**Kick-off: folding crop-spraying quadcopter**

Spraying contractors and farm cooperatives buy from our dealers. They want an electric quadcopter drone that carries a full batch of spray, works from a field edge and travels in a small van. We plan 1,200 a year. Factory cost without the battery should stay under €5,000.

**Work**
- Carry 30 litres of spray (30 kg). Weigh 40 kg with battery and empty tank.
- Fly at least 6 minutes with a full tank, and lift at least 1.6 times the take-off weight.
- Spray up to 14 L/min in total, with droplet size adjustable in flight.
- Show the remaining liquid to within 1 litre.
- Follow the terrain, sense obstacles ahead and behind, and give the pilot a forward view.

**Battery**
- Use our dealers' pack: 51.8 V, 30 Ah, 10.2 kg, body 118 × 248 × 218 mm. Its blade socket faces down under an overhang on one long side.
- Change it by hand, without tools.

**Transport and safety**
- One person folds it without tools or removing the blades. Folded, it fits 750 mm wide, 750 mm high and 2.3 m long.
- It must stand by itself throughout folding, on level ground.
- No rotor may start unless every arm is locked open.

**Field life**
- Survive a 3 g landing, fully loaded, on all its feet.
- Withstand crop chemicals, sun and a daily wash with a garden hose.
- A dealer can change a motor, its controller or a pump separately, with hand tools.

Processes and suppliers are open. Please come back with a layout, the loads behind it, and a plain list of whatever misses these targets.

The designer's answer:

## What 30 litres asks of four rotors

The mass estimate is 43 kg with battery, so I size for 73 kg at take-off, not 70.

- **Hover:** 73 × 9.81 / 4 = about 180 N per rotor.
- **Full thrust:** I allow 1.8 times that, 320 N. On a 682 mm arm it puts 220 N m into the hinge.
- **Landing:** 3 g on four feet is 540 N each.

A 1,194 mm rotor sweeps 1.12 m². At 180 N its ideal power is 1,450 W, or about 1,950 W at 75% efficiency. That is 8.8 N m at 2,100 rpm. With 85% electrical efficiency, four rotors draw about 176 A; spraying adds about 22 A. Using 80% of the pack gives 24 Ah / 198 A = 7.3 minutes. A 900 mm rotor would raise the total to about 256 A and leave 5.6 minutes, too little.

## Where the weight goes, and how it folds

| Choice | Taken | Alternative | Why it loses |
|---|---|---|---|
| Tank and battery | Tank between the beams, battery behind it | Tank below, battery on top | 192 mm under the tank + 422 tank + 56 beam + 218 pack = 888 mm; the limit is 750 |
| Battery bay | Inside the rear crossbeam | Behind it | Its centre moves from 152 to at least 301 mm aft, doubling its pull on the empty aircraft |
| Folded arms | One above the other | Side by side | About 80 mm more per side makes some 780 mm across the blades; the limit is 750 |
| Frame | Aluminium extrusion | Moulded carbon shell | Lighter, but its lay-up labour works against the cost target |
| Arm lock | Over-centre lever | Pull pin | 0.1 mm of play, 57 mm from the pivot, becomes 1.2 mm at the motor |
| Spray | Spinning discs | Pressure nozzles | Their droplet size changes with flow |
| Liquid gauge | Load cells | Float | It misreads when the aircraft tilts |

The liquid's centre lies 55 mm ahead of the frame's middle. Its moment, 30 × 55, nearly cancels the battery's 10.2 × 152.

Front arms lie 72 mm above the rear ones. A front hinge screw ends 46 mm below its arm's axis, and the folded rear tube needs another 22.5 mm. That leaves 3.5 mm. Open, the motors stand 1,240 mm apart lengthwise, so the rotor tips clear by 46 mm.

With only the front arms folded, and battery and liquid out, the weight lies about 240 mm behind the frame's middle and 400 mm up. Rear feet centred at 223 mm would hold it by only 13 mm, and a 2° slope would tip it onto its tail. The skids' heels therefore reach out far enough to centre them at 278 mm, which leaves 68 mm. A 5° slope takes 400 × tan 5° = 35 mm of that. The front feet are centred 261 mm forward, so all four still share a landing.

## Arm, hinge and latch

The 45 × 41 mm carbon tube sees 320 N × 581 mm at the socket's mouth. Over a section modulus of 2,780 mm³ that is 67 MPa. The pivot's bushes sit about 48 mm apart, so each takes some 4.6 kN.

The lever hooks a steel pin on the arm and goes 8° past dead centre. A polyurethane buffer on an eccentric pin removes the play. Each rotor turns so that its reaction pulls the arm into the hook: 17 N m / 46 mm = 370 N at peak. A sprung catch holds the lever shut. A magnet in the lever reaches a switch in the tube only when the arm is open and the lever shut.

## Turning parts

| Axis | Needed | Available |
|---|---|---|
| Rotor, hover | 8.8 N m | 9.5 N m rated |
| Rotor, 1.8 × thrust | 15.8 N m | 17 N m peak |
| Atomiser, 8 L/min | 0.133 kg/s × 1,257 rad/s × (0.0445 m)² = 0.33 N m | 0.35 N m |
| Camera tilt | 90 g at 10 mm: 0.01 N m | 0.05 N m |

The rotors are direct drive, with two 6002 bearings each. Folding, latching and the filler caps are worked by hand.

A 160 g blade, with its centre taken at 280 mm, pulls about 4 kN at 2,840 rpm. Held only from below, its 8 mm bolt would see roughly 680 MPa in bending. A bridge therefore holds both blade bolts at the top. A disc spring gives each folding blade friction.

## Tank and spray circuit

The 3 mm tank stands on three 50 kg load cells. Four shoulder screws hold it with 3 mm of side play, because a rotomoulded width varies. Threaded bosses are welded on, so no screw pierces the wall.

Liquid runs through the strainer, then separately through two pumps, flow meters, valves and atomisers in 8 mm hose. The sump pulls off after one wire clip.

## Materials and processes at 1,200 a year

| Pieces | Material | Process and what it asks |
|---|---|---|
| Four frame beams | 6061-T6 | One extrusion, sawn; constant section |
| Motor mounts, controller saddles | 6061-T6 | A second shared extrusion, milled and slit |
| Forks, arm sockets, levers, motor bases and bells, controller cases | A380 | Die cast with draft; fits machined |
| Leg sockets, blade clamps | 6061-T6 | Forged, then faced and bored |
| Skids; crossbars | 6061-T6 | Bent tube; sawn tube |
| Shelves, pump cradle, controller plates | 5052-H32 | Laser cut, flat |
| Blade bridges, tank pad, cell stop, compass carrier | 6061-T6 | Laser cut, flat |
| Motor shafts | 420 stainless | Turned, hardened, ground |
| Tank | HDPE | Rotomoulded; large radii, welded necks |
| Covers, board trays, sensor box | ASA | Injection moulded; stands sunlight |
| Rails, tees, radar brackets, atomiser bodies, lead covers | PA6-GF30 | Injection moulded |
| Feet, grommets | EPDM | Pressed and cured |

Carbon tubes, blades, stators and magnet rings, motor controllers, pumps, valves, meters, load cells, radars, camera and flight electronics are bought.

## Current, signals and water

The battery plug is rated 250 A, and 500 A for seconds; full thrust needs about 450 A. Flat braids run to the front through separate ducts in the left beam. The signal trunk and the tail's antenna leads use the right beam. No fastener enters a duct. Three loose turns inside each arm tube take up the fold.

Power and spray boards are potted. The covers only shed spray, so the nose has drain holes, and each motor base has drain slots.

## Assembly and service

1. Bolt up the frame; fit rails, load cells, boards and through-wiring.
2. Fit the landing gear.
3. Hang the finished arms, set the latches, level the motors and connect the leads.
4. Close the covers, lower in the tank with its pumps, then fit blades and battery.

A motor comes off with four base screws, two lead-cover screws and three lead screws. The controller has its own four screws, but its supply leads run through the arm to a power board and must be drawn out with it. Each pump has two, plus its hoses and plug.

## Check against the brief

| Target | Verdict |
|---|---|
| 30 litres | To be tested: drawn for about 30 litres below the necks and 0.7 in them, but a rotomoulded tank's size varies |
| 40 kg with battery | **Missed:** estimated 43 kg; the cast and extruded metal costs mass. 3 kg must come out of this metal, from the frame to the motor mounts, and its strength then has to be worked out again; if it can't spare that, would you accept 43 kg? |
| 6 minutes loaded | 7.3 calculated; to be tested |
| 1.6 × lift | Torque allows 1.8; thrust to be tested |
| 14 L/min | Pumps rated 16 in total; installed flow to be tested |
| Adjustable droplets | By disc speed; range to be tested |
| Liquid within 1 litre | To be tested |
| Terrain, obstacles, view | Three radars and a camera fitted; to be tested |
| Dealers' pack, changed by hand | Fits as drawn: it slides down between rails onto its plug, with 0.3 mm clear on each side of its 118 × 248 mm body. Not shown for every pack: the spread of packs and rails must be measured, and the rails' gap set to suit |
| Folded size | Met: about 620 mm wide, or 730 if the empty latch levers swing shut (limit 750); 666 high (750); 2,056 long with blades outward (2,300) |
| Folding by one person, without tools | No tools needed: levers, catches and clips work by hand, and an arm leaves its clip at about 23 N at the motor. Whether one person easily works the levers against their 250 N buffers is to be tested |
| Standing while folding | Met by calculation: with only the front arms folded, and battery and liquid out, the weight is about 68 mm inside the rear feet. 3 kg taken from the frame alone would move it 240 × 3 / 30 = 24 mm aft and leave 44 mm |
| Start interlock | Switch on every latch; to be tested |
| 3 g landing | Skid at 540 N × 101 mm / 636 mm³ = 86 MPa; gear to be drop-tested |
| Chemicals, sun, washing | To be tested |
| Separate repairs | Motor and pump: met, each has its own screws. Controller: to be tested, as its leads run inside the arm |
| €5,000 | Not costed, so open: parts, tooling and assembly must be priced at 1,200 a year before release; shared extrusions, die castings and a two-part tank mould serve it |

Two weak spots stay open. Hover uses 93% of rated motor torque, and that rests on an assumed efficiency: the windings' temperature must be measured in a loaded hover in summer heat, and a stronger motor chosen if they run too hot. The motor clamps have no locating pin, so each motor is levelled at assembly and again after a knock; a pin through clamp and tube must be added, or the clamp's grip proven.

Two more could hurt someone:

- Half folded, the aircraft can tip onto its tail on a slope. The rear feet hold it on 5°, even with 3 kg out of the frame. On steeper ground one side must be folded before the other, and the handbook must say so.
- Four rotors leave no reserve if one fails, and the aircraft falls. The flight controller keeps it inside a mapped boundary, below 10 m and 7 m/s, and cuts the other three rotors within 0.3 s. At full thrust these can push the nearly empty aircraft at 3 × 320 / 43 = 22 m/s², so to 14 m/s by then. It covers 3 m before the cut and 20 m in the 1.4 s of its fall. The boundary therefore lies 30 m from people, the pilot included; this may leave a strip unsprayed.

The model below doesn't have the lighter metal yet. The mass holds up its release until it is down to 40 kg or you accept 43, and so do the boundary and the rotor cut until they are tested in flight.

design.py (build123d, millimetres) builds the pieces and their assembly, and ends with product, the parts list, where each made piece names the folder of its shop programs. Its other words: bodies: what moves as one, the first standing still; joins: how the copies of a body hold; joints: a tree, each at 0 in the pose drawn; stops: copies that meet at the end of a range; followers: pushed along until they touch; springs: their two ends; cables: drawn only; order: each copy with the way it comes from, and how far; show: about six seconds of the product at work; limbs: a latch, tab or flap that bends as part of its piece; carries: the load of its use; yearly: how many are made in a year; spec: the ratings, loads, sizes and flows of such a product; drives: what moves each axis; tools: tool points with their payload; balances: it walks, flies, swims or balances. Part 1 of 5:

FILE: design.py
"""HV30 folding spraying quadcopter, 30 litres. x points to the tail, the left side is -y."""
import functools
import math

from build123d import *


# ---- Frame: four lengths of one hollow profile
FRAME_Z = 412
BEAM_W, BEAM_H, BEAM_WALL = 28, 56, 2
FRAME_X, FRAME_Y = 242, 175                     # outer faces
BEAM_Y, CROSS_X = FRAME_Y - BEAM_W / 2, FRAME_X - BEAM_W / 2
BAY_Y = FRAME_Y - BEAM_W                        # inner face of a side beam
BEAM_TOP, BEAM_BOTTOM = FRAME_Z + BEAM_H / 2, FRAME_Z - BEAM_H / 2
PORT_Z, PORT_D, BEAM_WEB = 18, 5, 1.5           # screw ports for M6, and the webs that tie them to each other and to the walls
BOLT_LANE, DUCT_H = 6.6, 26                     # upright bolts run between two webs; no fastener enters the cable ducts beside them
DUCT_IN, DUCT_OUT = BOLT_LANE / 2 + BEAM_WEB, BEAM_W / 2 - BEAM_WALL
DUCT_Y, LINER_L, LINER_WALL = (DUCT_IN + DUCT_OUT) / 2, 5, 0.9   # a grommet lines both ducts at each end of a side beam

# ---- Arms. In an arm, x runs outward from the pivot and z is up
HINGE_X, HINGE_Y = 200, 228
ARM_STEP = 36                                   # front arms lie this far above the frame's middle, rear arms below
ARM_ANGLE, ARM_LENGTH = 52, 682
FOLD = 180 - ARM_ANGLE
TUBE_D, TUBE_WALL = 45, 2
TUBE_FROM, TUBE_TO, TUBE_PIN, TUBE_PIN_D, DOWEL_HOLE = 22, ARM_LENGTH + 64, 44, 6, 5.97

# ---- Arm hinge and its latch
FORK_BACK, FOOT_T = HINGE_Y - FRAME_Y, 7
FORK_FACE = FORK_BACK - FOOT_T
FORK_GAP, FORK_HALF, FORK_SEAT = 27.5, 34.5, 33.4   # half heights at the foot; the seats of bolt and nut
CORNER_BOLTS = (152, CROSS_X)
SOCKET_HALF, SOCKET_SIDE, SOCKET_TAIL, SOCKET_BOX, SOCKET_END, SLEEVE_OD = 27, 29, -25, 60, 101, 53
TUBE_SEAT = TUBE_D + 0.1
LATCH_Y, LEVER_X, LATCH_X = 46, 4, 33.5         # the lever's pin and the socket's latch pin stand in one line
HINGE_PIN, HINGE_BORE, LATCH_PIN, LATCH_HOLE, EAR_R, EAR_Z = 8, 8.03, 8, 7.97, 7.5, 21   # two ears of the socket carry the latch pin
PAST_CENTRE, HOOK_L, HOOK_TIP, HOOK_ROOT, HOOK_HALF = 8, 8.6, 3, 3.175, 18   # the hook's face leans 8 degrees past dead centre: a hump of 0.3 mm
STOP_PIN, BUFFER_D, BUFFER_L, BUFFER_SQUEEZE = 8, 12, 56, 0.25   # the shut latch presses the ears into this buffer with about 250 N
STOP_X, STOP_Y = LATCH_X - EAR_R - BUFFER_D / 2 + BUFFER_SQUEEZE, LATCH_Y + (LATCH_PIN - BUFFER_D) / 2
STOP_THROW, STOP_HEAD, STOP_TAIL, STOP_FLOOR, STOP_PLAY = 0.5, 14, 6, -28.4, 0.03   # the stop pin is an eccentric that sets the squeeze
OVER_TRAVEL = 0.4                               # degrees that the arm gives into the buffer while the hook passes its hump
FORK_SEAT_D, SOCKET_SEAT_D, HINGE_WASHER = 17, 18, 1.6
HINGE_GRIP = FORK_SEAT + HINGE_WASHER           # half the shoulder of a hinge screw
LEVER_T, LEVER_END, LEVER_OPEN, LEVER_HALF = 6, 198, 25, 9.5
LEVER_IN, LEVER_LIE, LEVER_KNEE, LEVER_SLOPE = LATCH_Y + LATCH_PIN / 2, TUBE_D / 2 + 2.5, 62, 26.5
CATCH_S, CATCH_T, CATCH_GAP, CATCH_PAD, CATCH_OPEN = 18, 1.52, 0.4, 7, 17   # a sprung safety catch rides on the lever's slope
CATCH_PIN, KEEPER_PIN, CATCH_PIN_L, KEEPER_AT = 3, 4, 24, (-2.5, -14)   # it hooks under a keeper pin, which lies here from its own pin
SPRING_S, SPRING_D, SPRING_WIRE, SPRING_FREE, SPRING_POCKET = 12, 6.5, 0.7, 13, 3
LOCK_X, LOCK_MAGNET, LOCK_SWITCH = 122, (5, 2), (16, 8, 3)   # a Hall switch in the tube sees the lever's magnet only when the arm is open and the lever shut
CLIP_X_LOW, CLIP_X_HIGH, CLIP_W, CLIP_BASE, CLIP_SCREW, CLIP_DRAFT = -92, 107, 20, 4, 16, 0.6
CLIP_LIP, CLIP_BACK, CLIP_FLEX = 1.5, 32, 3     # the upper jaw's lip reaches over the folded tube; lifting it takes 75 N at 1% strain, or 23 N at the motor

# ---- Motor mount and controller, measured from the motor's axis
MOUNT_FROM, MOUNT_TO, MOUNT_TOP, MOUNT_BOTTOM, MOUNT_W, RING_D = -52, 57, 26, -39, 80, 51
LUG_W, LUG_Z, SLIT, MOUNT_FOOT = 14, -29, 2, 40
MOUNT_SCREWS, HOSE_X = (-40, -18, 4, 29), 41
MOUNT_WINDOWS, WINDOW_Z, FOOT_ENDS, LUG_ENDS, CUT_R = ((-26, -9), (9, 28)), (-14, 12), (-38, 19), (-49.5, 37), 4
SADDLE_X, SADDLE_L, SADDLE_SCREWS, SLOT_Z = -143, 60, (-9, 9), (-18, 15)
SADDLE_RING, SADDLE_KNEE, SADDLE_EAVE = 40, 4, 19   # the ring is shorter than the table, and gussets lead up to it
ESC_FROM, ESC_TO, ESC_W, ESC_H, ESC_WALL, ESC_PLATE, ESC_LEADS = -184, -85, 58, 21, 2.2, 2.28, -101
ESC_SCREWS, ESC_LUG_H = [(SADDLE_X + x, y) for x in (-24, 24) for y in (-34, 34)], 7
LEAD_SLOT, GROMMET_WALL = (23, 21), 1.5         # where the leads leave the tube
LAMP_D, LAMP_L, LAMP_BOARD_D, THIN_BOARD = 52, 15.5, TUBE_D - 0.6, 1.6

# ---- Motor
BELL_D, BELL_BOTTOM, BELL_SLOTS, BELL_TOP = 121, 47, 76.5, 83
STATOR_D, STATOR_BORE, STATOR_Z, STATOR_H, SLOTS, MAGNETS = 111, 70, 49, 22, 36, 42
SHAFT_D, SHAFT_HEAD, BEARING_D, BEARING_W = 15, 21, 32, 9   # bearing 6002
SHAFT_FIT, BEARING_SEAT = SHAFT_D + 0.01, BEARING_D + 0.02   # k5 and G6: the upper outer ring is bonded, and the lower slides under its preload spring
BEARING_Z, HUB_TOP, SHAFT_TOP = (30.5, 60), 71, BELL_TOP + 3
BEARING_TOP = BEARING_Z[1] + BEARING_W
BASE_SCREWS = [(x, y) for x in (-20, 20) for y in (-35, 35)]
CLAMP_H, CLAMP_W, CLAMP_PIN, BRIDGE_T = 21, 38, 24, 4.76
CLAMP_SCREWS = [(x, y) for x in (-12, 12) for y in (-19, 19)]
ROOT_Z = BELL_TOP + CLAMP_H + 1

# ---- Atomiser; z is measured from the arm's axis
STALK_X, STALK_TOP, STALK_PIN, CUP_TOP, CUP_BOTTOM, CUP_D = -7, -48, (-6, -69), -200, -233, 52
JACKET_BOTTOM, DISC_BOTTOM, DISC_D, ELBOW_Z, ELBOW_STEM = -266, -283, 89, -240, 9
BRACKET_SCREWS = [(x, y) for x in (-15, 15) for y in (-16, 16)]
GUIDE_X, GUIDE_H, GUIDE_LEAN, STALK_PIN_HOLE, HOSE_HOLE, DISC_HEX = 33, 22, 22, 4, 11, 10
LEAD_PLUG, LEAD_HOLE = 11, 12                   # the atomiser's lead parts at a slim plug in the stalk, which passes every hole on its way

# ---- Covers
COVER_WALL, COVER_DRAFT = 2.2, 2
NOSE_SEAM, TAIL_SEAM = 377, BEAM_BOTTOM
NOSE_PLAN = [(-407, 0), (-407, 75), (-367, 158), (-337, 188), (-150, 188)]
NOSE_RIDGE = [(-423, 0), (-423, 44), (-402, 82), (-150, 110)]
NOSE_BACK, CHIN_Z, CHEEK_BLEND = -236, 352, 20
TAIL_PLAN = [(135, 0), (135, 179), (240, 179), (297, 163), (327, 80), (332, 0)]
TAIL_TOP, TAIL_EAVE, TAIL_FLOOR = 503, 463, 335
POST_X, POST_Y, POST_D, POST_H = 204, 153, 38, 32
TAB_Y, TAB_T = 88, 2.5                          # tabs of the lower covers, under the crossbeams
HOOD_SCREWS = [(x, side * y, z) for x, y, z in ((-352, 112, 438), (-268, 122, 483)) for side in (1, -1)]
TAIL_SCREWS = [(x, side * y) for x, y in ((262, 86), (294, 34)) for side in (1, -1)]
RADAR_X, REAR_RADAR_X, RADAR_SCREW_Y, BRACKET_H = -383, 294, 20, 42
GIMBAL_X, CAMERA = -344, (-374, 0, 254)
SENSOR_X, SENSOR_L, SENSOR_W, SENSOR_H, SENSOR_SCREW = -286, 90, 80, 55, 30
PLUG_WINDOW, LEAD_GAP = (13, 10.4), 4.5         # a radar's JWPF plug passes the covers by a window, and its lead lies in open slots of the bracket

# ---- Electrics
SHELF_T, SHELF_END, SHELF_SCREW, STANDOFF_L, STANDOFF_HOLE, BOARD_T = 2.28, 308, 60, 12, 4.2, 2
SHELF_TOP = BEAM_TOP + SHELF_T
POWER_X, POWER_BOARD, POWER_HOLES = 277, (56, 152), [(x, y) for x in (-22, 22) for y in (-70, 70)]
TRAY_WALL, TRAY_PLAY, TRAY_RIM, TRAY_DEPTH, RESIN = 2, 0.4, 8, 3.5, (3.3, 7)   # each board is potted in a tray; heights over its top face
STAY_L, CLINCH_HOLE = 40, 5.4                   # two stays under each power board carry the lower cover
STAY_Z = SHELF_TOP - STANDOFF_L - BOARD_T - STAY_L
PACK_X, PACK_L, PACK_W, PACK_BOTTOM, PACK_TOP, PACK_LEAD = 152, 118, 248, 322, 540, 7   # 6.3 litres for 1,554 Wh
RAIL_WALL, RAIL_SCREW, RAIL_SCREW_Z, RAIL_CATCH, RAIL_SEAT, RAIL_LEAD = 2.7, 24, 20, 368, 3.5, (1.5, 5)
VALVE_X, VALVE_Z, VALVE_SCREW = 82, BEAM_BOTTOM - 13, -18
MODULE, MODULE_Y = (44, 22, 16), (55, 82)       # one 12 V module for the flight controller and the radio, and one for all else
DIPOLE, DIPOLE_Z, TAIL_DIPOLE_Y = (14, 50, 1.5), 412, 45   # the radio has a flat antenna in the nose and one in the tail, so that tank and battery never hide both
# Terminals and sealed plugs of a power board, in its own coordinates: x runs away from the crossbeam
PLUS, MINUS = 1, -1
SUPPLY_STUDS = {pole: (17, pole * 11) for pole in (PLUS, MINUS)}
ARM_STUDS = {side: {pole: (-pole * 10, side * 46) for pole in (PLUS, MINUS)} for side in (1, -1)}
AUX_SOCKETS = {side: (-17, side * 24) for side in (1, 0, -1)}
ROTOR_PLUGS, LINK_PLUGS = [{side: (x, side * y) for side in (1, -1)} for x, y in ((-22.5, 46), (0, 63))]
SENSOR_PLUGS, POWER_CAN = [(22.5, y) for y in (-42, -28, 28, 42)], (8, 28)
STUD, STUD_H, SOCKET, SOCKET_H, PLUG_TALL = (13, 13), 12, (16, 16), 18, 13
STUD_PINS, STUD_PITCH, STUD_HOLE = 5, 2.54, 1.45   # a square field of press-fit pins
PLUGS = {2: (9.4, 8), 3: (9.4, 10), 4: (9.4, 12), 6: (13.8, 11)}   # JST JWPF headers, by poles

# ---- Tank
TANK_WALL, TANK_ROUND = 3, 16
TANK_FLOOR, TANK_SHOULDER, TANK_EAVE, TANK_TOP = 192, 447, 554, 614   # 30 litres below the necks
TANK_PLAN = [(-208, 0), (-208, 90), (-179, 169), (88, 169), (88, 0)]
BELLY_PLAN = [(-208, 0), (-208, 56), (-137, 141), (88, 141), (88, 0)]
TANK_NOTCH, TANK_GRIP = (39, 110, 143, 469), (-75, 5, 146, 462)   # from, to, inner face and roof of the dents under each shoulder
TANK_PANELS = [(-99, -21, 138, 430), (-96, -30, 135, 313)]          # two stepped panels, open below so that they leave the mould
FLUTE_Y, FLUTE_FLOOR, FLUTE_DEPTH, FLUTE_FLARE = 32, 14, 16, 25   # two flutes stiffen the rear wall, which then bulges 1 mm toward the battery
RAMP_X, RAMP_ANGLE = -2, 50                     # the floor rises to the rear from here
BOSS_D, BOSS_L, BOSS_THREAD = 14, 9, 8          # bosses with M5 inserts are spun onto the tank, so that no screw pierces its wall
NECK_X, NECK_Y, NECK_D, NECK_TOP, NECK_PITCH = -33, 89, 128, 649, 5
NECK_JOINT, NECK_BORE, NECK_THREAD = TANK_TOP + 4, 114, 18   # the threaded necks are welded on
CAP_D, CAP_H, CAP_WALL, CAP_SKIRT, CAP_THREAD, VENT_X, VENT_D = 156, 32, 2.5, 14, 18, -35, 5
CAP_TURNS = 2.6                                 # until a cap is off its thread
BREATHER_D, BREATHER_L = 12, 6                  # a membrane in each cap lets warm air and vapour out, and no liquid
GASKET_D, GASKET_BORE, GASKET_T, GASKET_GAP = NECK_D + 0.4, NECK_BORE - 2, 3, 2.1   # closed-cell FKM sponge, squeezed 30%
OUTLET_X, OUTLET_D, OUTLET_BORE, OUTLET_Z = -38, 42, 31, 173
WELD_ROOM = 4                                   # between the tank's floor and the sump, for the bead of the neck's weld; the sump hangs that much lower
SEAL_BORE, SEAL_CORD, SEAL_D, SEAL_GROOVE, SEAL_STEP = 35, 2.5, 39, (14.5, 17.5), 12.5   # the sump pushes on over an O-ring, squeezed 20%; depths from the tank's floor
KEY_WIRE, KEY_ROOT, KEY_GROOVE, KEY_SLOT = 2.5, 38.3, (7.5, 10.15), 2.9   # a sprung wire fork in two open slots keeps it on
KEY_BITE, KEY_WRAP, KEY_KINK, KEY_BOW = 0.15, 20, 10, 32   # its legs wrap the groove's root, and spread 2.3 mm to come off: a pull of about 25 N
CELL_H, CELL_PAD, CELL_STOP = 12, 1, 0.5        # load cells; under overload their free ends come down on a stop
SIDE_CELL_X, SIDE_CELL_SCREWS, NOSE_CELL_X, NOSE_CELL_SCREW = 61.5, (104, 116), -190, 14
CELL_PLATE, PAD_SCREWS, PAD_SINK = 4.76, (-7, 0), 5   # the front cell stands on a plate that is its stop, and carries the tank on another
NOSE_CELL_Z = SHELF_TOP + CELL_PLATE
TANK_SEAT = NOSE_CELL_Z + CELL_H + CELL_PAD + CELL_PLATE
CELL_BLOCK, TANK_SCREWS, TANK_SCREW_Z = (32, 12), (-8.5, 8.5), 455.5   # the tank stands on each side cell's end block
TANK_PLAY, TANK_PIN, TANK_PIN_L, TANK_PIN_THREAD = 3, 6, 20, 7   # its width varies by 1%, so it floats on four shoulder screws, between soft rings
CRADLE_T, CRADLE_S, CRADLE_BOSSES = 4.76, 9, [(s, side * y) for s, y in ((44, 28), (112, 58)) for side in (1, -1)]   # the pumps' plate, on the tank's ramp
PUMP_S, PUMP_H, PUMP_SCREW_S, PUMP_SCREW_Y = 16, 25, 48, (48, 84)   # along the cradle's slope, and off it
BOX_S, BOX_LUG, BOX_DEPTH = 92, 56, 7.5         # the spray board's tray
SPRAY_BOARD, SPRAY_HOLES = (52, 88), [(x, y) for x in (-21, 21) for y in (-39, 39)]
SPRAY_SOCKET, PUMP_PLUG, METER_PLUG, VALVE_PLUG = (15, 0), (-17.5, 8), (-19.5, 24), (19.5, 24)   # all but the first on both sides
METER_S, METER_Y, METER_SCREWS, PUMP_PORT = 94, 76, (-7, 7), 32

# ---- Rotor. z is measured from the arm's axis
ROTOR_D, BLADE_BOLT = 1194, 51
ROOT_D, WASHER_T, SLEEVE_D, SLEEVE_L = 44, 1, 12, 19
DISC_SPRING, DISC_FITTED, BLADE_SHIM = (25, 12.2, 0.7), 1.2, 0.5   # DIN 2093 C, 1.6 high when free: pressed 0.4, its 480 N give the blade about 1 N m of friction
ROOT_H, BRIDGE_Z = SLEEVE_L - 2 * WASHER_T - BLADE_SHIM - DISC_FITTED, BELL_TOP + CLAMP_H + SLEEVE_L
# radius, leading edge, trailing edge, height of mid-chord over the root's middle, pitch, thickness
BLADE_ROWS = [(60, 17, -17, 0, 0, 11.5), (85, 17, -18, 0, 6, 11), (115, 25, -29, -1, 17, 10), (150, 30, -41, -3, 21, 9),
              (200, 30, -38, -2, 19, 8), (270, 28, -33, 0, 16, 6.5), (345, 25, -28, 0, 14, 5.5), (430, 21, -23, -1, 12, 4.5),
              (515, 16, -19, -3, 10, 3.5), (570, 11, -16, -5, 9, 2.8), (ROTOR_D / 2, 4, -14, -6, 8, 2.2)]
WIDEST = 3                                      # the trailing edge breaks at this row

# ---- Landing gear
SKID_D, SKID_WALL, SKID_BEND = 25.4, 1.5, 51
FOOT_D, FOOT_L, FOOT_X = 46, 70, {-1: -261, 1: 278}   # the rear feet lie against the heels, behind the weight of the half-folded aircraft
SKID_Y, SKID_Z = 245, FOOT_D / 2
HUMP, RISE, HEEL, KNEE, LEG_MOUTH = (72, 233, 83), (152, SKID_Y, SKID_Z), (425, SKID_Y, SKID_Z), (305, 216, 151), (216, 165, 312)
LEG_DEPTH, LEG_BORE, LEG_TAPPED, LEG_DRILLED, LEG_STOCK = 38, SKID_D + 0.1, 16, 19, 3.4
LEG_WAY = (Vector(LEG_MOUTH) - Vector(KNEE)).normalized()
SKID_HALF = [Vector(p) for p in (HUMP, RISE, HEEL, KNEE)] + [Vector(LEG_MOUTH) + LEG_WAY * LEG_DEPTH]
SKID_PATH = [Vector(-p.X, p.Y, p.Z) for p in SKID_HALF[::-1]] + SKID_HALF
LEG_BOLTS, LEG_SEAT, LEG_LUG = (166, 186), 17, 22
LEG_SCREW_UP = 13
LEG_SCREW = Vector(LEG_MOUTH) + LEG_WAY * LEG_SCREW_UP
LEG_OUT = (Vector(0, 1, 0) - LEG_WAY * LEG_WAY.Y).normalized()
CROSSBAR_D, CROSSBAR_WALL, CROSSBAR_GAP = 19.05, 1.2, 17
TEE_AT = (Vector(HUMP) + Vector(RISE)) / 2
RISE_WAY = (Vector(RISE) - Vector(HUMP)).normalized()
TEE_SKEW = math.degrees(math.asin(RISE_WAY.Y))
CROSSBAR_HALF = TEE_AT.Y - CROSSBAR_GAP
COMPASS, COMPASS_DOWN, COMPASS_SCREW = (26, 14, 6), 132, 17   # the compass lies in the front right leg, far from the heavy leads; measured down from the leg's screw
CARRIER_T, CARRIER_W, CARRIER_WAIST, CARRIER_HOLE = 4.76, 21.7, 8, 4.1   # its carrier fills the bore, and the leg's screw goes through it and clocks it
COMPASS_LEAD, COMPASS_HOLE = 31, 7              # the M5 plug at its own end passes this hole, which lies off the leg's most strained side: a 3 g landing puts 540 N x 45 mm / 636 mm3 = 38 MPa there
TEE_GAP, TEE_STUB, TEE_FLANGE, TEE_SCREWS = 0.3, 46, 3.3, [(16, -24), (-6, 20.5)]


# ================================================================ Shared features
LOW = (Align.CENTER, Align.CENTER, Align.MIN)
CUT = Mode.SUBTRACT
BOTH = (1, -1)


def tan(degrees):
    return math.tan(math.radians(degrees))


def several(things):
    return things if isinstance(things, list) else [things]


def span(x0, x1, y0, y1, z0, z1, mode=Mode.ADD):
    """A block between three pairs of faces."""
    with Locations(((x0 + x1) / 2, (y0 + y1) / 2, (z0 + z1) / 2)):
        Box(abs(x1 - x0), abs(y1 - y0), abs(z1 - z0), mode=mode)


def pin(at, way, d, length, draft=0, mode=Mode.ADD):
    """Round bosses or holes from one place or a list of them; d holds at the start, and narrows by the draft."""
    planes = [Plane(Vector(p), z_dir=Vector(way)) for p in several(at)]
    add([Solid.make_cone(d / 2, d / 2 - length * tan(draft), length, p) if draft else Solid.make_cylinder(d / 2, length, p) for p in planes], mode=mode)


def turned(profile, mode=Mode.ADD):
    """Revolves (radius, z) or (radius, z, corner radius) points about Z."""
    with BuildSketch(Plane.XZ, mode=Mode.PRIVATE) as section:
        Polygon(*[p[:2] for p in profile], align=None)
        for r, z, *radius in profile:
            if radius:
                fillet(section.vertices().sort_by_distance((r, z, 0))[0], *radius)
    revolve(section.sketch, Axis.Z, mode=mode)


def outline(points, radius=0):
    """A face from (x, y) or (x, y, corner radius) points."""
    if sum(a[0] * b[1] - b[0] * a[1] for a, b in zip(points, [*points[1:], points[0]])) < 0:
        points = points[::-1]
    with BuildSketch(mode=Mode.PRIVATE) as sketch:
        Polygon(*[p[:2] for p in points], align=None)
        for p in points:
            if r := (p[2] if len(p) > 2 else radius):
                fillet(sketch.vertices().sort_by_distance((*p[:2], 0))[0], r)
    return sketch.sketch.face()


def rectangle(x0, x1, y0, y1, radius=0):
    return outline([(x0, y0), (x1, y0), (x1, y1), (x0, y1)], radius)


def hexagon(flats):
    return outline([tuple(Vector(flats / math.sqrt(3), 0).rotate(Axis.Z, 60 * k))[:2] for k in range(6)])


def pad(faces, planes, height, draft=0, mode=Mode.ADD):
    """Extrudes faces from planes, along their normal or against it; they narrow by the draft."""
    flats = [f if height > 0 else f.mirror(Plane.XZ) for f in several(faces)]
    solids = [Solid.extrude_taper(f if f.normal_at().Z > 0 else -f, (0, 0, abs(height)), draft) if draft else Solid.extrude(f, (0, 0, abs(height))) for f in flats]
    ways = [p if height > 0 else Plane(p.origin, p.x_dir, -p.z_dir) for p in several(planes)]
    add([solid.moved(Location(way)) for way in ways for solid in solids], mode=mode)


def rib(side_view, side_plane, taper, taper_plane):
    """A drafted web: what two views of it, each extruded right through, have in common."""
    prisms = [Solid.extrude(plane.offset(-300) * outline(view), plane.z_dir * 600) for view, plane in ((side_view, side_plane), (taper, taper_plane))]
    return prisms[0] & prisms[1]


def around(z, count, first=0):
    """Planes at height z, turned in even steps about Z."""
    return [level(z).rotated((0, 0, first + 360 * k / count)) for k in range(count)]


def level(z):
    return Plane.XY.offset(z)


def facet(a, b, c, outward):
    """The plane through three corners; its normal looks the way of outward."""
    normal = (Vector(b) - Vector(a)).cross(Vector(c) - Vector(a)).normalized()
    return Plane(Vector(a), z_dir=normal if normal.dot(Vector(outward)) > 0 else -normal)


def walls(plan, z, lean):
    """Planes through the sides of a half plan at height z, leaning in above it by lean degrees (below, if negative)."""
    ways = [Vector(a[1] - b[1], b[0] - a[0], 0).normalized() for a, b in zip(plan, plan[1:])]
    return [Plane((*a, z), z_dir=way + Vector(0, 0, tan(lean))) for a, way in zip(plan, ways)]


def floor_at(z):
    return Plane((0, 0, z), z_dir=(0, 0, -1))


def faceted(planes, inset=0, radius=0, symmetric=True):
    """The solid behind all the planes and their mirror images, with its edges rounded."""
    with BuildPart(mode=Mode.PRIVATE) as body:
        Box(1500, 1500, 1500)
        for plane in planes:
            o, n = plane.origin, plane.z_dir
            for side in BOTH if symmetric and abs(n.Y) > 1e-6 else (1,):
                split(bisect_by=Plane((o.X, side * o.Y, o.Z), z_dir=(n.X, side * n.Y, n.Z)).offset(-max(inset, radius) if radius else -inset), keep=Keep.BOTTOM)
        if radius and radius > inset:
            offset(amount=radius - inset, kind=Kind.ARC)
    return body.part


# ================================================================ Sculpted bodies
@functools.cache
def hood_body(inset=0):
    """Upper nose: a raised middle ridge between two sloping shoulders."""
    sides = walls(NOSE_PLAN, NOSE_SEAM, COVER_DRAFT)
    ends = [floor_at(NOSE_SEAM - 30), Plane((-150, 0, 0), z_dir=(1, 0, 0))]
    valley = facet((-405, 75, 426), (-185, 75, 544), (-380, 125, 440), (0, 0, 1))
    bevel = facet((-364, 156, 459), (-185, 156, 547), (-335, 186, 447), (0, 0, 1))
    crest = facet((-364, 156, 459), (-185, 156, 547), (-372, 138, 455), (0, 0, 1))
    flank = facet((-372, 138, 455), (-185, 138, 547), (-380, 122, 440), (0, -1, 1))
    ridge = [facet((-420, 44, 445), (-310, 50, 507), (-422, 0, 448), (0, 0, 1)), facet((-310, 50, 507), (-200, 58, 555), (-310, 0, 511), (0, 0, 1)),
             facet((-420, 44, 445), (-200, 58, 560), (-404, 76, 426), (0, 1, 1))]
    with BuildPart(mode=Mode.PRIVATE) as body:
        add(faceted([*sides, *ends, valley, bevel], inset, 4))
        add(faceted([*walls(NOSE_RIDGE, NOSE_SEAM, COVER_DRAFT), *ends, *ridge], inset, 4))
        shoulder = faceted([*sides[1:], *ends, crest, bevel, flank, Plane((0, 100, 0), z_dir=(0, -1, 0))], inset, 4, symmetric=False)
        add([shoulder, shoulder.mirror(Plane.XZ)])
        room = [(x - 3, y) for x, y in TANK_PLAN[:3]]
        add(faceted([*walls(room, NOSE_SEAM, -1), Plane((0, 0, 0), z_dir=(1, 0, 0))], -inset), mode=CUT)
        split(bisect_by=facet((-186, 0, NOSE_SEAM), (-186, 9, NOSE_SEAM), (-190, 0, 560), (1, 0, 0)).offset(-inset), keep=Keep.BOTTOM)
        split(bisect_by=level(NOSE_SEAM - inset))
    return body.part


@functools.cache
def chin_body(inset=0):
    """Lower nose: two rounded cheeks, and between them a channel for the radar."""
    ends = [level(BEAM_TOP + 30), facet((NOSE_BACK, 0, NOSE_SEAM), (NOSE_BACK, 9, NOSE_SEAM), (NOSE_BACK - 2, 0, 320), (1, 0, 0))]
    front = facet((-407, 75, 374), (-367, 158, 371), (-378, 70, 315), (0, 0, -1))
    under = facet((-378, 70, 315), (-337, 188, 349), (-236, 188, 359), (0, 0, -1))
    inner = Plane((0, 42, CHIN_Z), z_dir=(0, -1, -0.3))
    lip = facet((-423, 0, 373), (-423, 9, 373), (-398, 0, CHIN_Z), (0, 0, -1))
    with BuildPart(mode=Mode.PRIVATE) as body:
        sides = walls(NOSE_PLAN, NOSE_SEAM, -COVER_DRAFT)
        belly = faceted([front, under, inner, sides[-1].offset(0.3)], inset, CHEEK_BLEND, symmetric=False)
        cheek = faceted([*sides, *ends], inset, 4, symmetric=False) & belly
        add([cheek, cheek.mirror(Plane.XZ)])
        add(faceted([*walls([*NOSE_RIDGE[:3], (-150, 82)], NOSE_SEAM, -COVER_DRAFT), *ends, lip, floor_at(CHIN_Z)], inset, 4))
    return body.part


@functools.cache
def tail_body(inset=0):
    """Upper tail: two horns round the battery bay, each with an antenna post."""
    slopes = walls(TAIL_PLAN[3:], TAIL_EAVE, 52)
    with BuildPart(mode=Mode.PRIVATE) as body:
        add(faceted([*walls(TAIL_PLAN, TAIL_SEAM, 1), *slopes, *walls(TAIL_PLAN[:2], TAIL_TOP - 14, 35), level(TAIL_TOP), floor_at(TAIL_SEAM - 30)], inset, 4))
        add(faceted(walls([(0, 0), (0, 126), (FRAME_X + 2, 126), (FRAME_X + 2, 0)], TAIL_SEAM, -1), -inset), mode=CUT)
        for side in BOTH:
            pin((POST_X, side * POST_Y, TAIL_TOP - 4), (0, 0, 1), POST_D + 1 - 2 * inset, POST_H + 4 - inset, 7)
        fillet(body.edges().group_by(Axis.Z)[-1], 4 - inset)
        split(bisect_by=level(TAIL_SEAM - inset))
    return body.part


@functools.cache
def tub_body(inset=0):
    """Lower tail."""
    plan = [(FRAME_X + 1, 0), (FRAME_X + 1, FRAME_Y - 0.5), *TAIL_PLAN[3:]]
    return faceted([*walls(plan, TAIL_SEAM, -1), *walls(TAIL_PLAN[3:], TAIL_FLOOR + 18, -45), floor_at(TAIL_FLOOR), level(TAIL_SEAM + 30)], inset, 4)


def dent(x0, x1, y, top):
    """A rounded dent in the tank's side."""
    return faceted(walls([(x0, y), (x0, 200), (x1, 200), (x1, y), (x0, y)], top, 0.3) + [level(top), floor_at(150)], radius=6, symmetric=False)


def flutes(inset=0):
    """Two grooves down the tank's rear wall; they widen both ways from the mould's parting."""
    floor, mouth, half = TANK_PLAN[-1][0] - FLUTE_DEPTH, TANK_PLAN[-1][0] + 20, FLUTE_FLOOR / 2
    wide, parting = half + (mouth - floor) * tan(FLUTE_FLARE), TANK_SHOULDER + TANK_ROUND
    plan = [(floor, FLUTE_Y - half), (floor, FLUTE_Y + half), (mouth, FLUTE_Y + wide), (mouth, FLUTE_Y - wide), (floor, FLUTE_Y - half)]
    lower, upper = [faceted([*walls(plan, parting, lean), level(700), floor_at(150)], -inset, 6, symmetric=False) for lean in (0.3, -0.3)]
    flute = lower.split(level(parting), Keep.BOTTOM) + upper.split(level(parting), Keep.TOP)
    return [flute, flute.mirror(Plane.XZ)]


NOSE_CHANNEL = [(-260, 0), (-260, 76), (NOSE_CELL_X + 13, 14), (NOSE_CELL_X + 13, 0)]   # slides past the front load cell


@functools.cache
def tank_blank(beyond=0):
    """A wide head that lies over the side beams, and a belly that hangs between them; the necks run on by beyond."""
    head = [*walls(TANK_PLAN, TANK_SHOULDER + 60, 1), *walls(TANK_PLAN[:3], TANK_EAVE, 42), *walls(TANK_PLAN[3:], 560, 14), level(TANK_TOP), floor_at(TANK_SHOULDER)]
    ramp = Plane((RAMP_X, 0, TANK_FLOOR), z_dir=(tan(RAMP_ANGLE), 0, -1))
    belly = [*walls(BELLY_PLAN, TANK_SHOULDER, -0.5), *walls(BELLY_PLAN[:4], 262, -22), *walls([(50, 141), (88, 100)], TANK_SHOULDER - 40, -1), ramp,
             facet((-70, 0, TANK_FLOOR), (-70, 9, TANK_FLOOR), (-190, 0, 228), (0, 0, -1)), floor_at(TANK_FLOOR), level(TANK_SHOULDER + 50)]
    with BuildPart(mode=Mode.PRIVATE) as body:
        add(faceted(head, radius=TANK_ROUND))
        add(faceted(belly, radius=TANK_ROUND))
        pin([(NECK_X, side * NECK_Y, TANK_EAVE + 11) for side in BOTH], (0, 0, 1), NECK_D, NECK_JOINT - TANK_EAVE - 11 + beyond)
        dents = [dent(*sizes) for sizes in (TANK_NOTCH, TANK_GRIP, *TANK_PANELS)]
        add([*dents, *[d.mirror(Plane.XZ) for d in dents]], mode=CUT)
        add(faceted([*walls(NOSE_CHANNEL, TANK_SEAT, 0.5), level(TANK_SEAT), floor_at(150)], radius=6), mode=CUT)
    return body.part


def tank_body():
    with BuildPart(mode=Mode.PRIVATE) as body:
        add(tank_blank())
        add(flutes(), mode=CUT)
    return body.part


def tank_room(beyond=0):
    with BuildPart(mode=Mode.PRIVATE) as room:
        add(tank_blank(beyond))
        offset(amount=-TANK_WALL, kind=Kind.ARC)
        add(flutes(TANK_WALL), mode=CUT)
    return room.part


def blade_section(radius, lead, trail, height, pitch, thick):
    """A cambered aerofoil across the blade; the leading edge is at +y."""
    chord = (lead - trail) / math.cos(math.radians(pitch))
    camber = 0.035 * chord * min(1, pitch / 8)
    nose, skins = [0, 0.03, 0.12, 0.3, 0.55, 0.8, 1], []
    place = Pos(radius - BLADE_BOLT, (lead + trail) / 2, ROOT_H / 2 + height) * Rot(pitch, 0, 0)
    for side in BOTH:
        half = [thick * 1.3 * math.sqrt(t) * (1 - t) + 0.4 * t for t in nose]
        skins.append([(place * Pos(0, chord * (0.5 - t), camber * (4 * t * (1 - t) - 0.5) + side * h)).position for t, h in zip(nose, half)])
    round_ = Edge.make_spline(skins[0][::-1] + skins[1][1:], parameters=list(range(2 * len(nose) - 1)))
    return Face(Wire([round_, Edge.make_line(skins[1][-1], skins[0][-1])]))


def make_blade_ccw():
    with BuildPart() as blade:
        for rows in (BLADE_ROWS[:WIDEST + 1], BLADE_ROWS[WIDEST:]):
            loft([blade_section(*row) for row in rows])
        Cylinder(ROOT_D / 2, ROOT_H, align=LOW)
        Cylinder(SLEEVE_D / 2 + 0.05, ROOT_H, align=LOW, mode=CUT)
    return blade.part


def make_blade_cw():
    with BuildPart() as blade:
        mirror(make_blade_ccw(), Plane.XZ)
    return blade.part


COMPASS_WAY, COMPASS_OUT = [Vector(-v.X, v.Y, v.Z) for v in (LEG_WAY, LEG_OUT)]
CARRIER = Plane((-LEG_SCREW.X, LEG_SCREW.Y, LEG_SCREW.Z), x_dir=COMPASS_WAY, z_dir=COMPASS_OUT)   # on the leg's axis: x runs up the leg, z along its screw, and y aft
COMPASS_PORT = Plane(CARRIER.origin - COMPASS_WAY * COMPASS_LEAD, x_dir=COMPASS_WAY, z_dir=-CARRIER.y_dir)


def make_skid():
    with BuildPart() as skid:
        with BuildLine() as path:
            FilletPolyline(*SKID_PATH, radius=SKID_BEND)
        with BuildSketch(Plane(SKID_PATH[0], z_dir=SKID_PATH[1] - SKID_PATH[0])):
            Circle(SKID_D / 2)
            Circle(SKID_D / 2 - SKID_WALL, mode=CUT)
        sweep(path=path.wire())
        pin(COMPASS_PORT.origin, COMPASS_PORT.z_dir, COMPASS_HOLE, SKID_D, mode=CUT)
        for end in BOTH:
            pin((end * LEG_SCREW.X, LEG_SCREW.Y, LEG_SCREW.Z), (end * LEG_OUT.X, LEG_OUT.Y, LEG_OUT.Z), 4.5, SKID_D, mode=CUT)
    return skid.part


COMPASS_SCREWS = [(side * COMPASS_SCREW - COMPASS_DOWN, 0) for side in BOTH]


def make_compass_carrier():
    """Slides down the leg, and is drawn out by the eye at its top; the origin is on the leg's screw."""
    top, end, tray = LEG_DEPTH - LEG_SCREW_UP - 1, -COMPASS_DOWN - COMPASS_SCREW - 7, COMPASS_SCREW + 7 - COMPASS_DOWN
    wide, waist = CARRIER_W / 2, CARRIER_W / 2 - CARRIER_WAIST   # the lead and its plug lie beside the waist
    with BuildPart() as carrier:
        with BuildSketch():
            add(outline([(top, wide), (end, wide), (end, -wide), (tray, -wide), (tray + 10, waist), (-18, waist), (-8, -wide), (top, -wide)], 3))
            Circle(CARRIER_HOLE / 2, mode=CUT)
            with Locations((top - 8, 0)):
                Circle(3, mode=CUT)
            with Locations(*COMPASS_SCREWS):
                Circle(1.5, mode=CUT)
        extrude(amount=CARRIER_T)
    return carrier.part


# ================================================================ Frame
def duct(side, inset=0):
    return rectangle(side * (DUCT_IN + inset), side * (DUCT_OUT - inset), inset - DUCT_H / 2, DUCT_H / 2 - inset, 1)


def beam_section():
    """The frame's profile: a box with a screw port under its top and over its bottom, and a cable duct in each flank. Every bolt that crosses it bears on webs."""
    deck, z = DUCT_H / 2, BEAM_H / 2 - BEAM_WALL
    voids = [*map(duct, BOTH), rectangle(-BOLT_LANE / 2, BOLT_LANE / 2, -deck, deck, 1)]
    voids += [rectangle(side * DUCT_IN, side * DUCT_OUT, up * (deck + BEAM_WEB), up * z, 1) for side in BOTH for up in BOTH]
    ports = [Wire.make_circle(PORT_D / 2, Plane((0, side * PORT_Z, 0))) for side in BOTH]
    return Face(rectangle(-BEAM_W / 2, BEAM_W / 2, -BEAM_H / 2, BEAM_H / 2, 2).outer_wire(), [*[void.outer_wire() for void in voids], *ports])


# Holes as (place, way, diameter, depth, thread or None); both side beams are drilled alike
SIDE_BEAM_HOLES = (
    [((end * x, -BEAM_W / 2, z), (0, 1, 0), 6.6, BEAM_W, None) for end in BOTH for x in CORNER_BOLTS for z in (PORT_Z, -PORT_Z)]
    + [((x + side * CLIP_SCREW, -BEAM_W / 2, -up * PORT_Z), (0, 1, 0), 4.5, BEAM_W, None) for x, up in ((CLIP_X_LOW, -1), (CLIP_X_HIGH, 1)) for side in BOTH]
    + [((PACK_X + side * RAIL_SCREW, -BEAM_W / 2, RAIL_SCREW_Z), (0, 1, 0), 6, BEAM_W, None) for side in BOTH]
    + [((end * x, 0, BEAM_H / 2), (0, 0, -1), 6.4, BEAM_H, None) for end in BOTH for x in LEG_BOLTS]
    + [((x, 0, BEAM_H / 2), (0, 0, -1), 4, 16, 4) for x in SIDE_CELL_SCREWS] + [((VALVE_X + VALVE_SCREW, 0, -BEAM_H / 2), (0, 0, 1), 4, 16, 4)])
CROSSBEAM_HOLES = (
    [((end * BAY_Y, 0, z), (-end, 0, 0), 6, 24, 6) for end in BOTH for z in (PORT_Z, -PORT_Z)]
    + [((side * x, 0, BEAM_H / 2), (0, 0, -1), 4, 16, 4) for side in BOTH for x in (NOSE_CELL_SCREW, SHELF_SCREW)]
    + [((side * TAB_Y, 0, -BEAM_H / 2), (0, 0, 1), 4, 16, 4) for side in BOTH])


def bore(holes):
    add([Solid.make_cylinder(d / 2, depth, Plane(at, z_dir=way)) for at, way, d, depth, _ in holes], mode=CUT)


def make_side_beam():
    with BuildPart() as beam:
        extrude(Plane.YZ * beam_section(), FRAME_X, both=True)
        bore(SIDE_BEAM_HOLES)
    return beam.part


def make_crossbeam():
    with BuildPart() as beam:
        extrude(Plane.YZ * beam_section(), BAY_Y, both=True)
        bore(CROSSBEAM_HOLES)
    return beam.part


def make_beam_grommet():
    """Its flange lies on the end of a side beam, at z = 0, and a lip is pressed into each duct."""
    with BuildPart() as grommet:
        pad(rectangle(-BEAM_W / 2 + 0.5, BEAM_W / 2 - 0.5, -DUCT_H / 2 - 2, DUCT_H / 2 + 2, 2), Plane.XY, -GROMMET_WALL)
        pad([duct(side, -0.1) for side in BOTH], Plane.XY, LINER_L, 1)
        pad([duct(side, LINER_WALL) for side in BOTH], level(LINER_L), -LINER_L - GROMMET_WALL, -1, CUT)
    return grommet.part


def on_fork(x, y):
    """A point of the open arm, seen in the fork."""
    point = Vector(x, y).rotate(Axis.Z, -ARM_ANGLE)
    return point.X, point.Y


FORK_PINS = [on_fork(0, 0), on_fork(LEVER_X, LATCH_Y), on_fork(STOP_X, STOP_Y - STOP_THROW)]   # pivot, lever and stop
STOP_SPOT = STOP_HEAD - 0.5
FORK_BOLTS = [(x - HINGE_X, ARM_STEP + z) for x in CORNER_BOLTS for z in (PORT_Z, -PORT_Z)]
FORK_WINDOW = (-2, 22, -17, 6)                  # the arm's cables pass here


@functools.cache
def fork_casting(hand=1):
    """Corner of the frame: a foot on the side beam and two cheeks round the pivot, which is the origin."""
    back, face = Plane.XZ.offset(-FORK_BACK), Plane.XZ.offset(-FORK_FACE)
    left, right, end, top = -60, 61, FRAME_X - HINGE_X, ARM_STEP + 37
    seat, reach = ARM_STEP - BEAM_H / 2, 110
    pivot_x, pivot_y = on_fork(LEVER_X, LATCH_Y)
    back_of_lever = LEVER_IN - LATCH_Y + LEVER_T + 0.03
    swing = math.radians(ARM_ANGLE - LEVER_OPEN)
    wall_y = pivot_y + (back_of_lever - (55 - pivot_x) * math.sin(swing)) / math.cos(swing)
    with BuildPart(mode=Mode.PRIVATE) as fork:
        cheek = outline([(FORK_FACE, FORK_GAP), (FORK_FACE, FORK_HALF), (FORK_FACE - reach, FORK_HALF - reach * tan(0.5)), (FORK_FACE - reach, FORK_GAP + reach * tan(1))])
        extrude(Plane.YZ * cheek, 80, both=True)
        plan = [(left + 0.5, FORK_FACE + 1), (right - 0.5, FORK_FACE + 1), (58, 4, 12), (53, -31, 6), (18, -58.5, 6), (-24, -20, 20), (left + 0.8, 33, 8)]
        extrude(outline(plan), 40, both=True, mode=Mode.INTERSECT)
        mirror(about=Plane.XY)
        foot = [(left - 1, -FORK_HALF - 1), (right + 1, -FORK_HALF - 1), (right + 1, FORK_HALF + 1), (end + 1, FORK_HALF + 1), (end + 1, top), (left - 1, top)]
        pad(outline(foot, 1.5), back, FOOT_T, 2)
        pad(rectangle(55 - (FORK_FACE - wall_y) * tan(1.5), 60, -FORK_GAP - 2, FORK_GAP + 2), face, FORK_FACE - wall_y, 1.5)   # the open lever stops on this wall
        web = rib([(FORK_FACE + 1, FORK_HALF - 2), (FORK_FACE + 1, top - 2), (FORK_FACE - 10, top - 3), (FORK_FACE - 20, top - 14), (FORK_FACE - 21, FORK_HALF - 2)], Plane.YZ,
                  [(-2.2, FORK_FACE + 1), (2.2, FORK_FACE + 1), (1.6, FORK_FACE - 22), (-1.6, FORK_FACE - 22)], Plane.XY)
        gusset = rib([(FORK_BACK - 1, seat - 0.05), (FORK_BACK + 25, seat - 0.5), (FORK_BACK + 25, seat - 6), (FORK_BACK - 1, 1 - FORK_HALF)], Plane.YZ,
                     [(-2.4, FORK_BACK - 1), (2.4, FORK_BACK - 1), (1.8, FORK_BACK + 26), (-1.8, FORK_BACK + 26)], Plane.XY)   # bears on the beam
        add([Pos(x, 0, 0) * web for x in range(-38, 19, 14)] + [Pos(x, 0, 0) * gusset for x in (27, 39)])
        brace = rib([(FORK_FACE + 1, -FORK_GAP - 2), (FORK_FACE + 1, FORK_GAP + 2), (FORK_FACE - 11.5, FORK_GAP + 2), (FORK_FACE - 11.5, 3), (FORK_FACE - 4, -FORK_GAP - 2)], Plane.YZ,
                    [(-2.9, FORK_FACE + 1), (2.9, FORK_FACE + 1), (2.55, FORK_FACE - 12), (-2.55, FORK_FACE - 12)], Plane.XY)   # leads the thrust's moment to the bolts
        add([Pos(x, 0, 0) * brace for x in (-56.5, -39, -25)])
        pad(rectangle(*FORK_WINDOW, 5), face, -FOOT_T, 3, CUT)
        pin([(x, FORK_FACE, z) for x, z in FORK_BOLTS], (0, 1, 0), 7, FOOT_T, 1.5, CUT)
        if hand < 0:
            add(fork.part.mirror(Plane.XZ), mode=Mode.REPLACE)
    return fork.part


def fork(hand):
    pivot, lever, stop = [Vector(x, hand * y) for x, y in FORK_PINS]
    with BuildPart() as part:
        add(fork_casting(hand))
        pin([p - (0, 0, 40) for p in (pivot, lever)], (0, 0, 1), HINGE_BORE, 80, mode=CUT)
        pin(stop, (0, 0, 1), STOP_HEAD + STOP_PLAY, 40, mode=CUT)
        pin(stop, (0, 0, -1), STOP_SPOT, -STOP_FLOOR, mode=CUT)
        pin(stop, (0, 0, -1), STOP_TAIL + STOP_PLAY, 40, mode=CUT)
        pin([p + (0, 0, FORK_SEAT) for p in (pivot, lever)], (0, 0, 1), FORK_SEAT_D, 5, mode=CUT)
        pin([p - (0, 0, FORK_SEAT) for p in (pivot, lever, stop)], (0, 0, -1), FORK_SEAT_D, 5, mode=CUT)
    return part.part


def make_corner_fork_left():
    return fork(1)


def make_corner_fork_right():
    return fork(-1)


STOP_END, STOP_THREAD, STOP_SLOT = -FORK_SEAT - 11, 12, (1.6, 2)


def make_stop_pin():
    """Turned by its slot, it presses its buffer on the socket's ears, and so the latch pin into the shut lever's hook; its nut locks it against the far cheek. The origin is on its journals."""
    (width, depth), head, tail = STOP_SLOT, STOP_HEAD / 2, STOP_TAIL / 2
    with BuildPart() as stop:
        turned([(0, STOP_END), (tail - 0.6, STOP_END), (tail, STOP_END + 0.6), (tail, -STOP_FLOOR), (head, -STOP_FLOOR), (head, FORK_HALF - 0.5), (head - 0.5, FORK_HALF), (0, FORK_HALF)])
        pin((0, STOP_THROW, STOP_FLOOR), (0, 0, 1), STOP_PIN, -2 * STOP_FLOOR)
        span(-width / 2, width / 2, -STOP_HEAD, STOP_HEAD, FORK_HALF - depth, FORK_HALF, CUT)
    return stop.part


def hinge_bore(wall=0):
    x0, x1, z0, z1 = FORK_WINDOW
    x, z = (x1 - x0) / 2 - wall, (z1 - z0) / 2 - wall
    return rectangle(-x, x, -z, z, 5 - wall)


def make_hinge_grommet():
    """Lines the fork's window; its flange lies on the foot's face, at z = 0."""
    with BuildPart() as grommet:
        pad(hinge_bore(), Plane.XY, FOOT_T, 3)
        pad(hinge_bore(-2), Plane.XY, -GROMMET_WALL)
        pad(hinge_bore(GROMMET_WALL), level(-GROMMET_WALL), FOOT_T + GROMMET_WALL, 2, CUT)
    return grommet.part


def on_clip(r, degrees):
    """A point about the folded tube's axis."""
    return FORK_BACK + r * math.cos(math.radians(degrees)), ARM_STEP + r * math.sin(math.radians(degrees))

def make_stowage_clip():
    """Drawn in its side view: x runs out from the beam, y up, and it is moulded along z."""
    bore_r, at = TUBE_D / 2 + 0.1, on_clip
    def side_view(shrink, z):
        bore, back, tip = bore_r + shrink, CLIP_BACK - shrink, FORK_BACK + 24 - shrink
        mouths = {1: TUBE_D / 2 - CLIP_LIP + shrink, -1: bore - 0.05}   # the hinge holds the tube's height, so the lower jaw has no lip
        jaws = [[(FORK_BACK + math.sqrt(bore ** 2 - mouths[s] ** 2), ARM_STEP + s * mouths[s]), (tip, ARM_STEP + s * (25.6 + shrink)), (tip, ARM_STEP + s * (28.5 - shrink)),
                 (FORK_BACK + 9, ARM_STEP + s * (27.5 - shrink))] for s in BOTH]
        with BuildSketch(level(z), mode=Mode.PRIVATE) as view:
            with BuildLine():
                Polyline(*jaws[1], at(back, 265), (3, shrink - 26), (3, 26 - shrink), at(back, 170))
                ThreePointArc(at(back, 170), at(back, 130), at(back, 95))
                Polyline(at(back, 95), *jaws[0][::-1])
                ThreePointArc(jaws[0][0], at(bore, 180), jaws[1][0])
            make_face()
        return view.sketch.face()
    with BuildPart() as clip:
        loft([side_view(0, 0), side_view(CLIP_W / 2 * tan(1), CLIP_W / 2)], ruled=True)
        mirror(about=Plane.XY)
        pockets = [[at(25, a + 3), at(29.6, a + 2.5), at(29.6, a + 19), at(25, a + 18.5)] for a in (90, 112, 134)]
        pockets += [[at(25, 159), at(29.6, 158.5), at(29.6, 169), at(25, 171)], [at(25, 87), at(28.6, 87), at(26.8, 70), at(29.4, 61), at(28.4, 60), at(24.6, 68)],
                    [at(25, 262), at(29.4, 263), at(26.6, 283), at(25, 283), at(25, 273)],
                    [(CLIP_BASE, -22), (CLIP_BASE, 23.5), at(30.5, 175), *[at(25.3, a) for a in (178, 197, 216, 235, 254)], at(30, 258)]]
        for side in BOTH:
            pad([outline(p) for p in pockets], level(side * CLIP_W / 2), -side * (CLIP_W / 2 - 1.4), 1, CUT)
        z, lean = CLIP_SCREW + 6, (CLIP_SCREW + 6) * tan(CLIP_DRAFT)
        add(rib([(0, -z), (CLIP_BASE - lean, -z), (CLIP_BASE, 0), (CLIP_BASE - lean, z), (0, z)], Plane.XZ,
                [(lean - 26, -z, 3), (26 - lean, -z, 3), (26, 0), (26 - lean, z, 3), (lean - 26, z, 3), (-26, 0)], Plane.YZ))
        for side in BOTH:
            pin((0, -PORT_Z, side * CLIP_SCREW), (1, 0, 0), 4.5, CLIP_BASE, mode=CUT)
    return clip.part


def make_battery_rail():
    """Carries one end of the battery; y = 0 is the side beam's inner face."""
    gap, half = BAY_Y - PACK_W / 2 - 0.3, PACK_L / 2 + 0.3
    low, high = PACK_BOTTOM - FRAME_Z, BEAM_H / 2
    outer, (wide, long) = Plane.XZ.offset(gap - RAIL_WALL), RAIL_LEAD
    with BuildPart() as rail:
        pad(rectangle(-half - 2.6, half + 2.6, low - 3.5, high, 3), outer, RAIL_WALL, 2)
        extrude(Plane.YZ * outline([(-gap, high - long), (wide - gap, high), (-gap, high)]), half + 3, both=True, mode=CUT)   # lead-in for the battery
        pad(rectangle(-half + 4, half - 4, low - 3, low), Plane.XZ.offset(gap), 24, 0.7)
        pad(rectangle(-half + 14, half - 6, 0.1 - high, 2.6 - high), outer, RAIL_WALL - gap, 0.7)   # bears on the beam, under the screws
        for side in BOTH:
            pad(outline([(side * x, z) for x, z in ((half, low), (half + 2.3, low), (half + 2.3, high - 6), (half + wide, high - 6), (half, high - 6 - long))]), Plane.XZ.offset(gap), 10, 1)
            pad(rectangle(side * (RAIL_SCREW + 10), side * (half - 14), high - 2.6, high - 0.1), outer, RAIL_WALL - gap, 0.7)
            pin((side * RAIL_SCREW, RAIL_WALL - gap, RAIL_SCREW_Z), (0, 1, 0), 14, gap - RAIL_WALL - 1, 1.5)   # seats on the rivet nut's head
            pin((side * RAIL_SCREW, -gap, RAIL_SCREW_Z), (0, 1, 0), 9.2, gap - RAIL_SEAT, 1.5, CUT)
            pin((side * RAIL_SCREW, -RAIL_SEAT, RAIL_SCREW_Z), (0, 1, 0), 4.5, RAIL_SEAT, mode=CUT)
        for x in (-40, -14, 14, 40):
            pad(rectangle(x - 0.9, x + 0.9, low, -high - 4), outer, -5, 1)
        pad(rectangle(-10, 10, RAIL_CATCH - FRAME_Z - 12, RAIL_CATCH - FRAME_Z, 1), outer, RAIL_WALL, mode=CUT)   # window for the battery's catch
    return rail.part


# ================================================================ Landing gear
LEG_BACK = 138


@functools.cache
def leg_forging(hand=1):
    """Joins a leg to the underside of the side beam; it is forged along y, with stock on its top."""
    def side(x0, z0, x1, z1, outward):
        normal = Vector(z1 - z0, 0, x0 - x1).normalized()
        return Plane((x0, LEG_BACK, z0), z_dir=normal * math.copysign(1, normal.dot(Vector(outward))) + Vector(0, tan(3), 0))
    top, mouth, across = BEAM_BOTTOM + LEG_STOCK, Vector(LEG_MOUTH), LEG_WAY.cross(LEG_OUT)
    back, front = Plane((0, LEG_BACK - 4, 0), z_dir=(0, -1, 0)), Plane((0, FRAME_Y - 0.5, 0), z_dir=(0, 1, 0))
    with BuildPart(mode=Mode.PRIVATE) as socket:
        add(faceted([back, front, side(157, top, 158, 360, (-1, 0, 0)), side(158, 360, 190, 324, (-1, 0, 0)), side(197, top, 199, 340, (1, 0, 0)),
                     side(150, 345, 200, 325, (0, 0, -1)), side(150, top, 200, top, (0, 0, 1))], radius=2, symmetric=False))
        flanks = [Plane(mouth + across * (s * 17), z_dir=across * s + Vector(0, tan(4), 0) - LEG_WAY * 0.1) for s in BOTH]
        bevels = [Plane(mouth + (across * s + LEG_OUT) * 12.6, z_dir=across * s + LEG_OUT + LEG_WAY * 0.02) for s in BOTH]
        add(faceted([back, *flanks, *bevels, Plane(mouth, z_dir=-LEG_WAY), Plane(mouth + LEG_OUT * 17.4, z_dir=LEG_OUT + LEG_WAY * 0.03),
                     side(150, 362, 250, 358, (0, 0, 1))], radius=2, symmetric=False))
        crown, up = LEG_SCREW + LEG_OUT * LEG_LUG, Vector(LEG_WAY.X, 0, LEG_WAY.Z).normalized()
        slopes = [Plane(crown + way * (s * half), z_dir=way * s + Vector(0, tan(5), 0)) for way, half in ((across, 7), (up, 9)) for s in BOTH]
        add(faceted([*slopes, Plane(crown, z_dir=LEG_OUT), Plane(LEG_SCREW, z_dir=-LEG_OUT)], radius=2, symmetric=False))   # a lug round the side screw
        split(bisect_by=Plane((0, LEG_BACK, 0), z_dir=(0, 1, 0)))
        if hand < 0:
            add(socket.part.mirror(Plane.XZ), mode=Mode.REPLACE)
    return socket.part


def handed(vector, hand):
    return Vector(vector.X, hand * vector.Y, vector.Z)


def leg_socket(hand):
    with BuildPart() as socket:
        add(leg_forging(hand))
        split(bisect_by=level(BEAM_BOTTOM), keep=Keep.BOTTOM)
        pin(handed(Vector(LEG_MOUTH) - LEG_WAY, hand), handed(LEG_WAY, hand), LEG_BORE, LEG_DEPTH + 1, mode=CUT)
        pin(handed(LEG_SCREW, hand), handed(LEG_OUT, hand), 4, 20, mode=CUT)
        pin(handed(LEG_SCREW + LEG_OUT * LEG_SEAT, hand), handed(LEG_OUT, hand), 8.5, LEG_LUG - LEG_SEAT + 1, mode=CUT)
        for x in LEG_BOLTS:
            pin((x, hand * BEAM_Y, BEAM_BOTTOM), (0, 0, -1), 6, LEG_TAPPED, mode=CUT)
            pin((x, hand * BEAM_Y, BEAM_BOTTOM), (0, 0, -1), 5, LEG_DRILLED, mode=CUT)
    return socket.part


def make_leg_socket_right():
    return leg_socket(1)


def make_leg_socket_left():
    return leg_socket(-1)


def make_crossbar():
    with BuildPart() as bar:
        with BuildSketch(Plane.XZ):
            Circle(CROSSBAR_D / 2)
            Circle(CROSSBAR_D / 2 - CROSSBAR_WALL, mode=CUT)
        extrude(amount=CROSSBAR_HALF, both=True)
    return bar.part


def tee_ends(hand):
    """The drafted ends of a tee."""
    skew = [tuple(Vector(x, y).rotate(Axis.Z, hand * TEE_SKEW))[:2] for x, y in ((22, -15), (22, 30), (-22, 30), (-22, -15))]
    return Solid.extrude_taper(outline([*skew, (-25, -20), (-25, -TEE_STUB), (25, -TEE_STUB), (25, -20)]), (0, 0, 20), 1)


def tee_half(hand):
    """Half of the clamp that joins a crossbar (along -y) to the skid; two screws go through it, and two come back into its bosses."""
    skid = Vector(1, 0, 0).rotate(Axis.Z, hand * TEE_SKEW)
    with BuildPart() as half:
        pin(skid * -23, skid, SKID_D + 6, 46)
        pin((0, 0, 0), (0, -1, 0), CROSSBAR_D + 6, TEE_STUB + 1)
        pad(outline([(-20, -6), (20, -6), (20, -29, 4), (6, -40), (-6, -40), (-20, -29, 4)]), Plane.XY, TEE_FLANGE, 2)
        pad(rectangle(-12, 12, 8, 25, 4), Plane.XY, TEE_FLANGE, 2)
        pin([(-x, y, 0) for x, y in TEE_SCREWS], (0, 0, 1), 7, 7.5, 2)
        pin(skid * -24, skid, SKID_D, 48, mode=CUT)
        pin((0, -CROSSBAR_GAP + 0.5, 0), (0, -1, 0), CROSSBAR_D, 40, mode=CUT)
        pin((0, 0, 0), (0, -1, 0), CROSSBAR_D - 1.6, CROSSBAR_GAP, mode=CUT)
        split(bisect_by=level(TEE_GAP))
        add(tee_ends(hand), mode=Mode.INTERSECT)
        pin([(x, y, 0) for x, y in TEE_SCREWS], (0, 0, 1), 3.3, TEE_FLANGE, mode=CUT)
        pin([(-x, y, 0) for x, y in TEE_SCREWS], (0, 0, 1), 2.35, 7.5, 0.6, CUT)
    return half.part


def make_tee_half_right():
    return tee_half(1)


def make_tee_half_left():
    return tee_half(-1)


def make_foot():
    r, half = FOOT_D / 2, FOOT_L / 2
    grooves = [p for z in (-11, 11) for p in ((r, z - 1.8), (r - 2.5, z - 0.8), (r - 2.5, z + 0.8), (r, z + 1.8))]
    with BuildPart() as foot:
        turned([(SKID_D / 2 - 0.2, -half), (r - 6, -half), (r, 3 - half), *grooves, (r, half - 3), (r - 6, half), (SKID_D / 2 + 0.6, half), (SKID_D / 2 - 0.2, half - 6)])   # one mouth is flared for the heel's bend
        fillet([e for e in foot.edges().filter_by(GeomType.CIRCLE) if abs(abs(e.center().Z) - half + 3) < 0.01], 3)
    return foot.part


# ================================================================ Arm
TUBE_BORE = TUBE_D - 2 * TUBE_WALL
BUSH_D, BUSH_L, BUSH_FLANGE = 10, 7.5, 15


# The lever's slope, from the catch's pin: x runs down it, and y stands off it
ON_LEVER = Pos(LEVER_KNEE, LEVER_IN + LEVER_T) * Rot(0, 0, -LEVER_SLOPE) * Pos(CATCH_S, 0)
KEEPER = ON_LEVER.position + Vector(KEEPER_AT)
